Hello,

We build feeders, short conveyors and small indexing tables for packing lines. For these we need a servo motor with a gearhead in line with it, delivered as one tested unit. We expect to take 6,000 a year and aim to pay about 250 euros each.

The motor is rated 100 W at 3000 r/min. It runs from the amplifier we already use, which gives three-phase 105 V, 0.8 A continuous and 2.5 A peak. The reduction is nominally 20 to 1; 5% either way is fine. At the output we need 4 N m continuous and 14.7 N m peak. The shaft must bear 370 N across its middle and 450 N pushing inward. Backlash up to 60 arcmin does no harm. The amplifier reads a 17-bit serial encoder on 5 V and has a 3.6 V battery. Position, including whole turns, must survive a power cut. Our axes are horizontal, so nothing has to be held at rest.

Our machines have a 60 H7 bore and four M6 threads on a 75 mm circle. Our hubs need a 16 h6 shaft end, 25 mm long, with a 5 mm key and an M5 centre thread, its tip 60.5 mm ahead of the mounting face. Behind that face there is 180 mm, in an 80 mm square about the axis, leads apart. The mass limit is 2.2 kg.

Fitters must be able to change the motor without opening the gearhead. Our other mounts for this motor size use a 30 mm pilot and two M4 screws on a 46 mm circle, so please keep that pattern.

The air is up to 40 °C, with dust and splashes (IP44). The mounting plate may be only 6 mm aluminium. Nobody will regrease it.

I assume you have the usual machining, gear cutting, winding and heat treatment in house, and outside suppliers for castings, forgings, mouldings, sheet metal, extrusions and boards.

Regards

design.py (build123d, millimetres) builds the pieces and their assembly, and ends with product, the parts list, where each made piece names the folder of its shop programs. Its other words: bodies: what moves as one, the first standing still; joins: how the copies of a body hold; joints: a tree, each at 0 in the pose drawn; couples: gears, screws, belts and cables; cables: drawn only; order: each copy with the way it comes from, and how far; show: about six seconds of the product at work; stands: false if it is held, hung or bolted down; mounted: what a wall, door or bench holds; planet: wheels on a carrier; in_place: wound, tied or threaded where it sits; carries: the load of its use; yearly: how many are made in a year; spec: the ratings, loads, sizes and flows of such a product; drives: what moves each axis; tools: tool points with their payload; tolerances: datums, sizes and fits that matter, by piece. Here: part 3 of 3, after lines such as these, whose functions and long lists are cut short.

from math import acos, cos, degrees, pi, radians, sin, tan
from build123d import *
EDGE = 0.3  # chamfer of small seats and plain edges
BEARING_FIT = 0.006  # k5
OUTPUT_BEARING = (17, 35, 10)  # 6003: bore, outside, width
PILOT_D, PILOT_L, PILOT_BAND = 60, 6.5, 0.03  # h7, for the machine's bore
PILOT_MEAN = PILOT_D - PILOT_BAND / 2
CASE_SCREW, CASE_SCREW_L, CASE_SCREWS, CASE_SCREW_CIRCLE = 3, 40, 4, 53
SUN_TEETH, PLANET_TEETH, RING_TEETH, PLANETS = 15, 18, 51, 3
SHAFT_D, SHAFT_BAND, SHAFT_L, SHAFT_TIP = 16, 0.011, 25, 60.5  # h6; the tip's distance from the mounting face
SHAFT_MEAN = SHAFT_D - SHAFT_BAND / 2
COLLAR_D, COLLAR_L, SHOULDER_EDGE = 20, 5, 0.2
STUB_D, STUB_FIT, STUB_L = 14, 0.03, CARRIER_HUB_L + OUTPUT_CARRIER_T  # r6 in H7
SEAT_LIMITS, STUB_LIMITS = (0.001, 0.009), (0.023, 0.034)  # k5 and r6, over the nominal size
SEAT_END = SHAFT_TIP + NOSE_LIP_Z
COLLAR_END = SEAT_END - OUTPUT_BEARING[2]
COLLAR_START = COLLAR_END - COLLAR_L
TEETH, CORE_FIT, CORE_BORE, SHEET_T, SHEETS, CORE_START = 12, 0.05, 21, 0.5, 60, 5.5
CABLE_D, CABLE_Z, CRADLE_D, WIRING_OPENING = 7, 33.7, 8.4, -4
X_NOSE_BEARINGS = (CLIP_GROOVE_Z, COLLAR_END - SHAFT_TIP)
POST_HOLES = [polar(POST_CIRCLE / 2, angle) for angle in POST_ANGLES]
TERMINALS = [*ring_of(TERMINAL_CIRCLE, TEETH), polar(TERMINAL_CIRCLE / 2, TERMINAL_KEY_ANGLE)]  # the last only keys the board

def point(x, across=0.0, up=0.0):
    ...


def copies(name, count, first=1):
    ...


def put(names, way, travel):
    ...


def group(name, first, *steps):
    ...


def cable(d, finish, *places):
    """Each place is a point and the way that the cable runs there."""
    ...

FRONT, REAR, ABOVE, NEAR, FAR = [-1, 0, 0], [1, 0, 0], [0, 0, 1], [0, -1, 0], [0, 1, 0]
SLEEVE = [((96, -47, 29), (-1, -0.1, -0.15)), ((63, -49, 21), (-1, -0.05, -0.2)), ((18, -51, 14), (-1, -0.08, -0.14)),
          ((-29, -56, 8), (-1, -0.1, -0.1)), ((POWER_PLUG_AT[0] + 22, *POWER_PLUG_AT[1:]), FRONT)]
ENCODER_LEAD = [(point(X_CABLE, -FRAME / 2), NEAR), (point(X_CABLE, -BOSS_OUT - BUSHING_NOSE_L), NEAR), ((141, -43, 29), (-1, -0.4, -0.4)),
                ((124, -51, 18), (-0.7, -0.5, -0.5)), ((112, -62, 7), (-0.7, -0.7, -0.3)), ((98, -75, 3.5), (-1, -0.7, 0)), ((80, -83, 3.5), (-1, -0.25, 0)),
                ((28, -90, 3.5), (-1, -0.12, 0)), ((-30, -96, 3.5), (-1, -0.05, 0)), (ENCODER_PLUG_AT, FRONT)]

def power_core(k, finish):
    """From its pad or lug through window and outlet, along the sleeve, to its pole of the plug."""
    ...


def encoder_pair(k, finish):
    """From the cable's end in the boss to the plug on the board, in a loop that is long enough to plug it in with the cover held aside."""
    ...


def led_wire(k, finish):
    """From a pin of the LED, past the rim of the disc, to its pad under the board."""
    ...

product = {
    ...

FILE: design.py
    # 0.32 and 0.95 N m at the rotor, through 19.36 to 1 at 80%; 155 r/min
    "drives": [{"joint": "output", "by": ["Coil-1", "Rotor magnet-1"], "rated": 4.9, "peak": 14.7, "speed": 930, "brake": False}],
    "tools": [{"on": "Output shaft-1", "at": point(SHAFT_L / 2 - SHAFT_TIP), "payload_kg": 37.7}],
    # Motor supply: the servo amplifier in its cabinet (200 to 230 V AC in) gives 105 V in three phases, 0.71 A rated and 2.2 A peak.
    #   U (red), V (white) and W (black) run from the power plug to the connection board, and from there through two pairs of coils each to the star point.
    #   A phase has 11.5 ohm; the 24 W of the hot winding leave by jacket and resin, and it reaches about 130 C in air of 40 C.
    #   Earth (green-yellow) runs from the power plug to its lug on the rear bracket's bare plateau, and through the jacket to stack and front bracket.
    #   Cores of 0.75 mm2, with cross-linked insulation for 150 C, and a plug for 9 A bear the peak.
    # Encoder supply: 5 V, 0.1 A from the amplifier, and 3.6 V from its battery for the turn count.
    #   Both reach the encoder board through the encoder plug, cable and board plug, with two serial pairs and the shield.
    #   The board feeds the LED through two wires, and the detector and turn sensors through its tracks.
    # The motor has no fuse of its own: the breaker ahead of the amplifier and the amplifier's overcurrent and overload trips protect it.
    # There is no brake and no fan. The stop button opens the contactor ahead of the amplifier, whose dynamic brake shorts the phases.
    "cables": [
        *[power_core(k, finish) for k, finish in enumerate(("white plastic", "black plastic", "red plastic", "green plastic"))],
        cable(CABLE_D, "black fabric", *SLEEVE),
        cable(CABLE_D, "black rubber", *ENCODER_LEAD),
        *[encoder_pair(k, finish) for k, finish in enumerate(("red plastic", "orange plastic", "blue plastic", "yellow plastic"))],
        led_wire(0, "black plastic"), led_wire(1, "red plastic"),
    ],
    "order": [
        {"put": ["Nose-1"]},
        put("Dowel-1", REAR, 10),
        group("output shaft", "Output shaft-1",
              put(["Output bearing inner ring-1", "Output bearing outer ring-1"], FRONT, 50),
              put(["Output bearing inner ring-2", "Output bearing outer ring-2"], REAR, 25),
              put("Carrier key-1", FAR, 10)),
        put("@output shaft", FRONT, 50), put("Nose circlip-1", FRONT, 40),
        put("Output seal-1", FRONT, 40), put("Output key-1", FAR, 10),  # the seal's lip passes keyway and shoulder on a fitting cone
        group("output carrier", "Output carrier-1", put(copies("Second pin", PLANETS), REAR, 10)),
        put("@output carrier", REAR, 15), put("Gear case-1", REAR, 25),
        put("Thrust plate-1", REAR, 30), put(copies("Second needle set", PLANETS), REAR, 30), put(copies("Second planet", PLANETS), REAR, 30),
        put(copies("Second grease dose", PLANETS), REAR, 30), put("Keeper plate-1", REAR, 20),
        group("first carrier", "First carrier-1", put(copies("First pin", PLANETS), REAR, 10)),
        put("@first carrier", REAR, 30),
        put("Thrust plate-2", REAR, 15), put(copies("First needle set", PLANETS), REAR, 15), put(copies("First planet", PLANETS), REAR, 15),
        put(copies("First grease dose", PLANETS), REAR, 15), put("Keeper plate-2", REAR, 10),
        group("adapter", "Adapter-1", put("Input seal-1", REAR, 25)),
        put("@adapter", REAR, 10), put(copies("Case screw", CASE_SCREWS), REAR, 45),
        # The magnet's glue cures at 130 C, so that at working heat the shaft does not stretch the ring; it is magnetised afterwards
        group("rotor", "Rotor shaft-1", put("Rotor magnet-1", REAR, 60), put(["Front bearing inner ring-1", "Front bearing outer ring-1"], FRONT, 30)),
        group("rear bracket", "Rear bracket-1", put(["Rear bearing inner ring-1", "Rear bearing outer ring-1"], REAR, 15), put("Rear circlip-1", REAR, 10),
              put(copies("Board dowel", 2), REAR, 10)),
        group("front bracket", "Front bracket-1", put("Wave washer-1", REAR, 15)),
        group("encoder frame", "Encoder frame-1", put("Encoder LED-1", REAR, 20)),
        # With the hub turning on an arbor, the disc's track is centred under a camera within its glue play before the glue is cured
        group("disc", "Disc hub-1", put("Code disc-1", REAR, 10), put("Turn magnet-1", REAR, 10)),
        group("encoder board", "Encoder board-1", put("Detector-1", FRONT, 10), put("Board socket-1", REAR, 10)),
        group("body", "Stator jacket-1", put("Stator body-1", REAR, 45)),
        group("rear insulator", "Insulator-2", put(copies("Terminal pin", len(TERMINALS)), REAR, 5)),
        group("motor", "Lamination-1", *[put(sheet, REAR, 5) for sheet in copies("Lamination", SHEETS - 1, 2)],
              put(copies("Slot liner", TEETH), REAR, 35), put("Insulator-1", FRONT, 5), put("@rear insulator", REAR, 5),
              *[{"put": [coil], "in_place": "wound"} for coil in copies("Coil", TEETH)],
              put("Connection board-1", REAR, 5),
              put("@body", FRONT, 45),  # at 130 C, until the stack meets the jacket's shoulder
              # The phases are soldered to the board, and the earth core is left free with its lug crimped on
              put("Power outlet-1", NEAR, 10), {"put": ["Lead potting-1"], "in_place": "poured"}, {"put": ["Coil potting-1"], "in_place": "poured"},
              put("@rear bracket", REAR, 10), put("@rotor", FRONT, 70), put("@front bracket", FRONT, 30), put(copies("Tie screw", 2), FRONT, 60),
              put("Earth lug-1", REAR, 5), put("Earth screw-1", REAR, 15), {"put": ["Slot sealant-1"], "in_place": "poured"},
              put("@encoder frame", REAR, 20), put("@disc", REAR, 20), put("@encoder board", REAR, 10), put(copies("Board screw", len(POST_HOLES)), REAR, 25),
              put("Hub screw-1", FAR, 15),  # with a shim in the gap between disc and detector, while the wave washer holds the rear bearing on its circlip
              # The plug, threaded through the cover's opening, goes into the open board; the rotor is then spun,
              # and the controller stores the poles' angle, from the back voltage, and the track's remaining error
              put("Cover gasket-1", REAR, 30), put("Board plug-1", REAR, 10), put("Encoder cover-1", REAR, 40),
              put(copies("Screw O-ring", 2), REAR, 5), put(copies("Cover screw", 2), REAR, 45),
              put("Cable bushing-1", REAR, 15), put("Lid gasket-1", REAR, 10),
              put("Encoder lid-1", REAR, 15), put(copies("Lid screw", 3), REAR, 15),
              put("Input sun-1", FRONT, 20), put(copies("Set screw", 2), FAR, 10), put("Rating label-1", ABOVE, 5)),
        put("@motor", REAR, 45), put(copies("Motor screw", 2), REAR, 15), put("Type label-1", NEAR, 10),
        put(["Power plug-1", "Encoder plug-1"], ABOVE, 20),
    ],
    "show": [{"move": {"output": 90}, "seconds": 1.5}, {"move": {"output": -90}, "seconds": 1.5}, {"move": {"output": 360}, "seconds": 3}],

    "tolerances": {
        "Nose": {"features": [{"at": [PILOT_MEAN / 2, 0, -PILOT_L / 2], "size": [-PILOT_BAND / 2, PILOT_BAND / 2]}]},
        "Output shaft": {"datums": [[-COLLAR_D / 2 + 2 * EDGE, 0, COLLAR_END], [-OUTPUT_BEARING[0] / 2, 0, COLLAR_START - OUTPUT_BEARING[2] / 2]], "features": [
            {"at": [-SHAFT_MEAN / 2, 0, SHAFT_L / 2], "size": [-SHAFT_BAND / 2, SHAFT_BAND / 2]},
            *[{"at": [-(OUTPUT_BEARING[0] + BEARING_FIT) / 2, 0, SHAFT_TIP + x + OUTPUT_BEARING[2] / 2], "size": [limit - BEARING_FIT for limit in SEAT_LIMITS]}
              for x in X_NOSE_BEARINGS],
            {"at": [-(STUB_D + STUB_FIT) / 2, 0, SEAT_END + STUB_L / 2], "size": [limit - STUB_FIT for limit in STUB_LIMITS]}]},
    },
    "stands": False,
    "mounted": ["Nose-1"],
    "carries": [{"on": ["Output shaft-1"], "newtons": 370}],
    "spec": {
        "grams": 1900,
        "volts": 105,
        "watts": 100,
        "ip": 44,
        "mates": [["Nose-1", "PCD 75"], ["Front bracket-1", "PCD 46"]],
        "loads": [{"on": "Output shaft-1", "newtons": 370, "way": [0, 0, -1], "at": point(SHAFT_L / 2 - SHAFT_TIP)},
                  {"on": "Output shaft-1", "newtons": 450, "way": REAR, "at": point(-SHAFT_TIP)},
                  {"joint": "output", "newton_metres": 14.7}],
    },
}
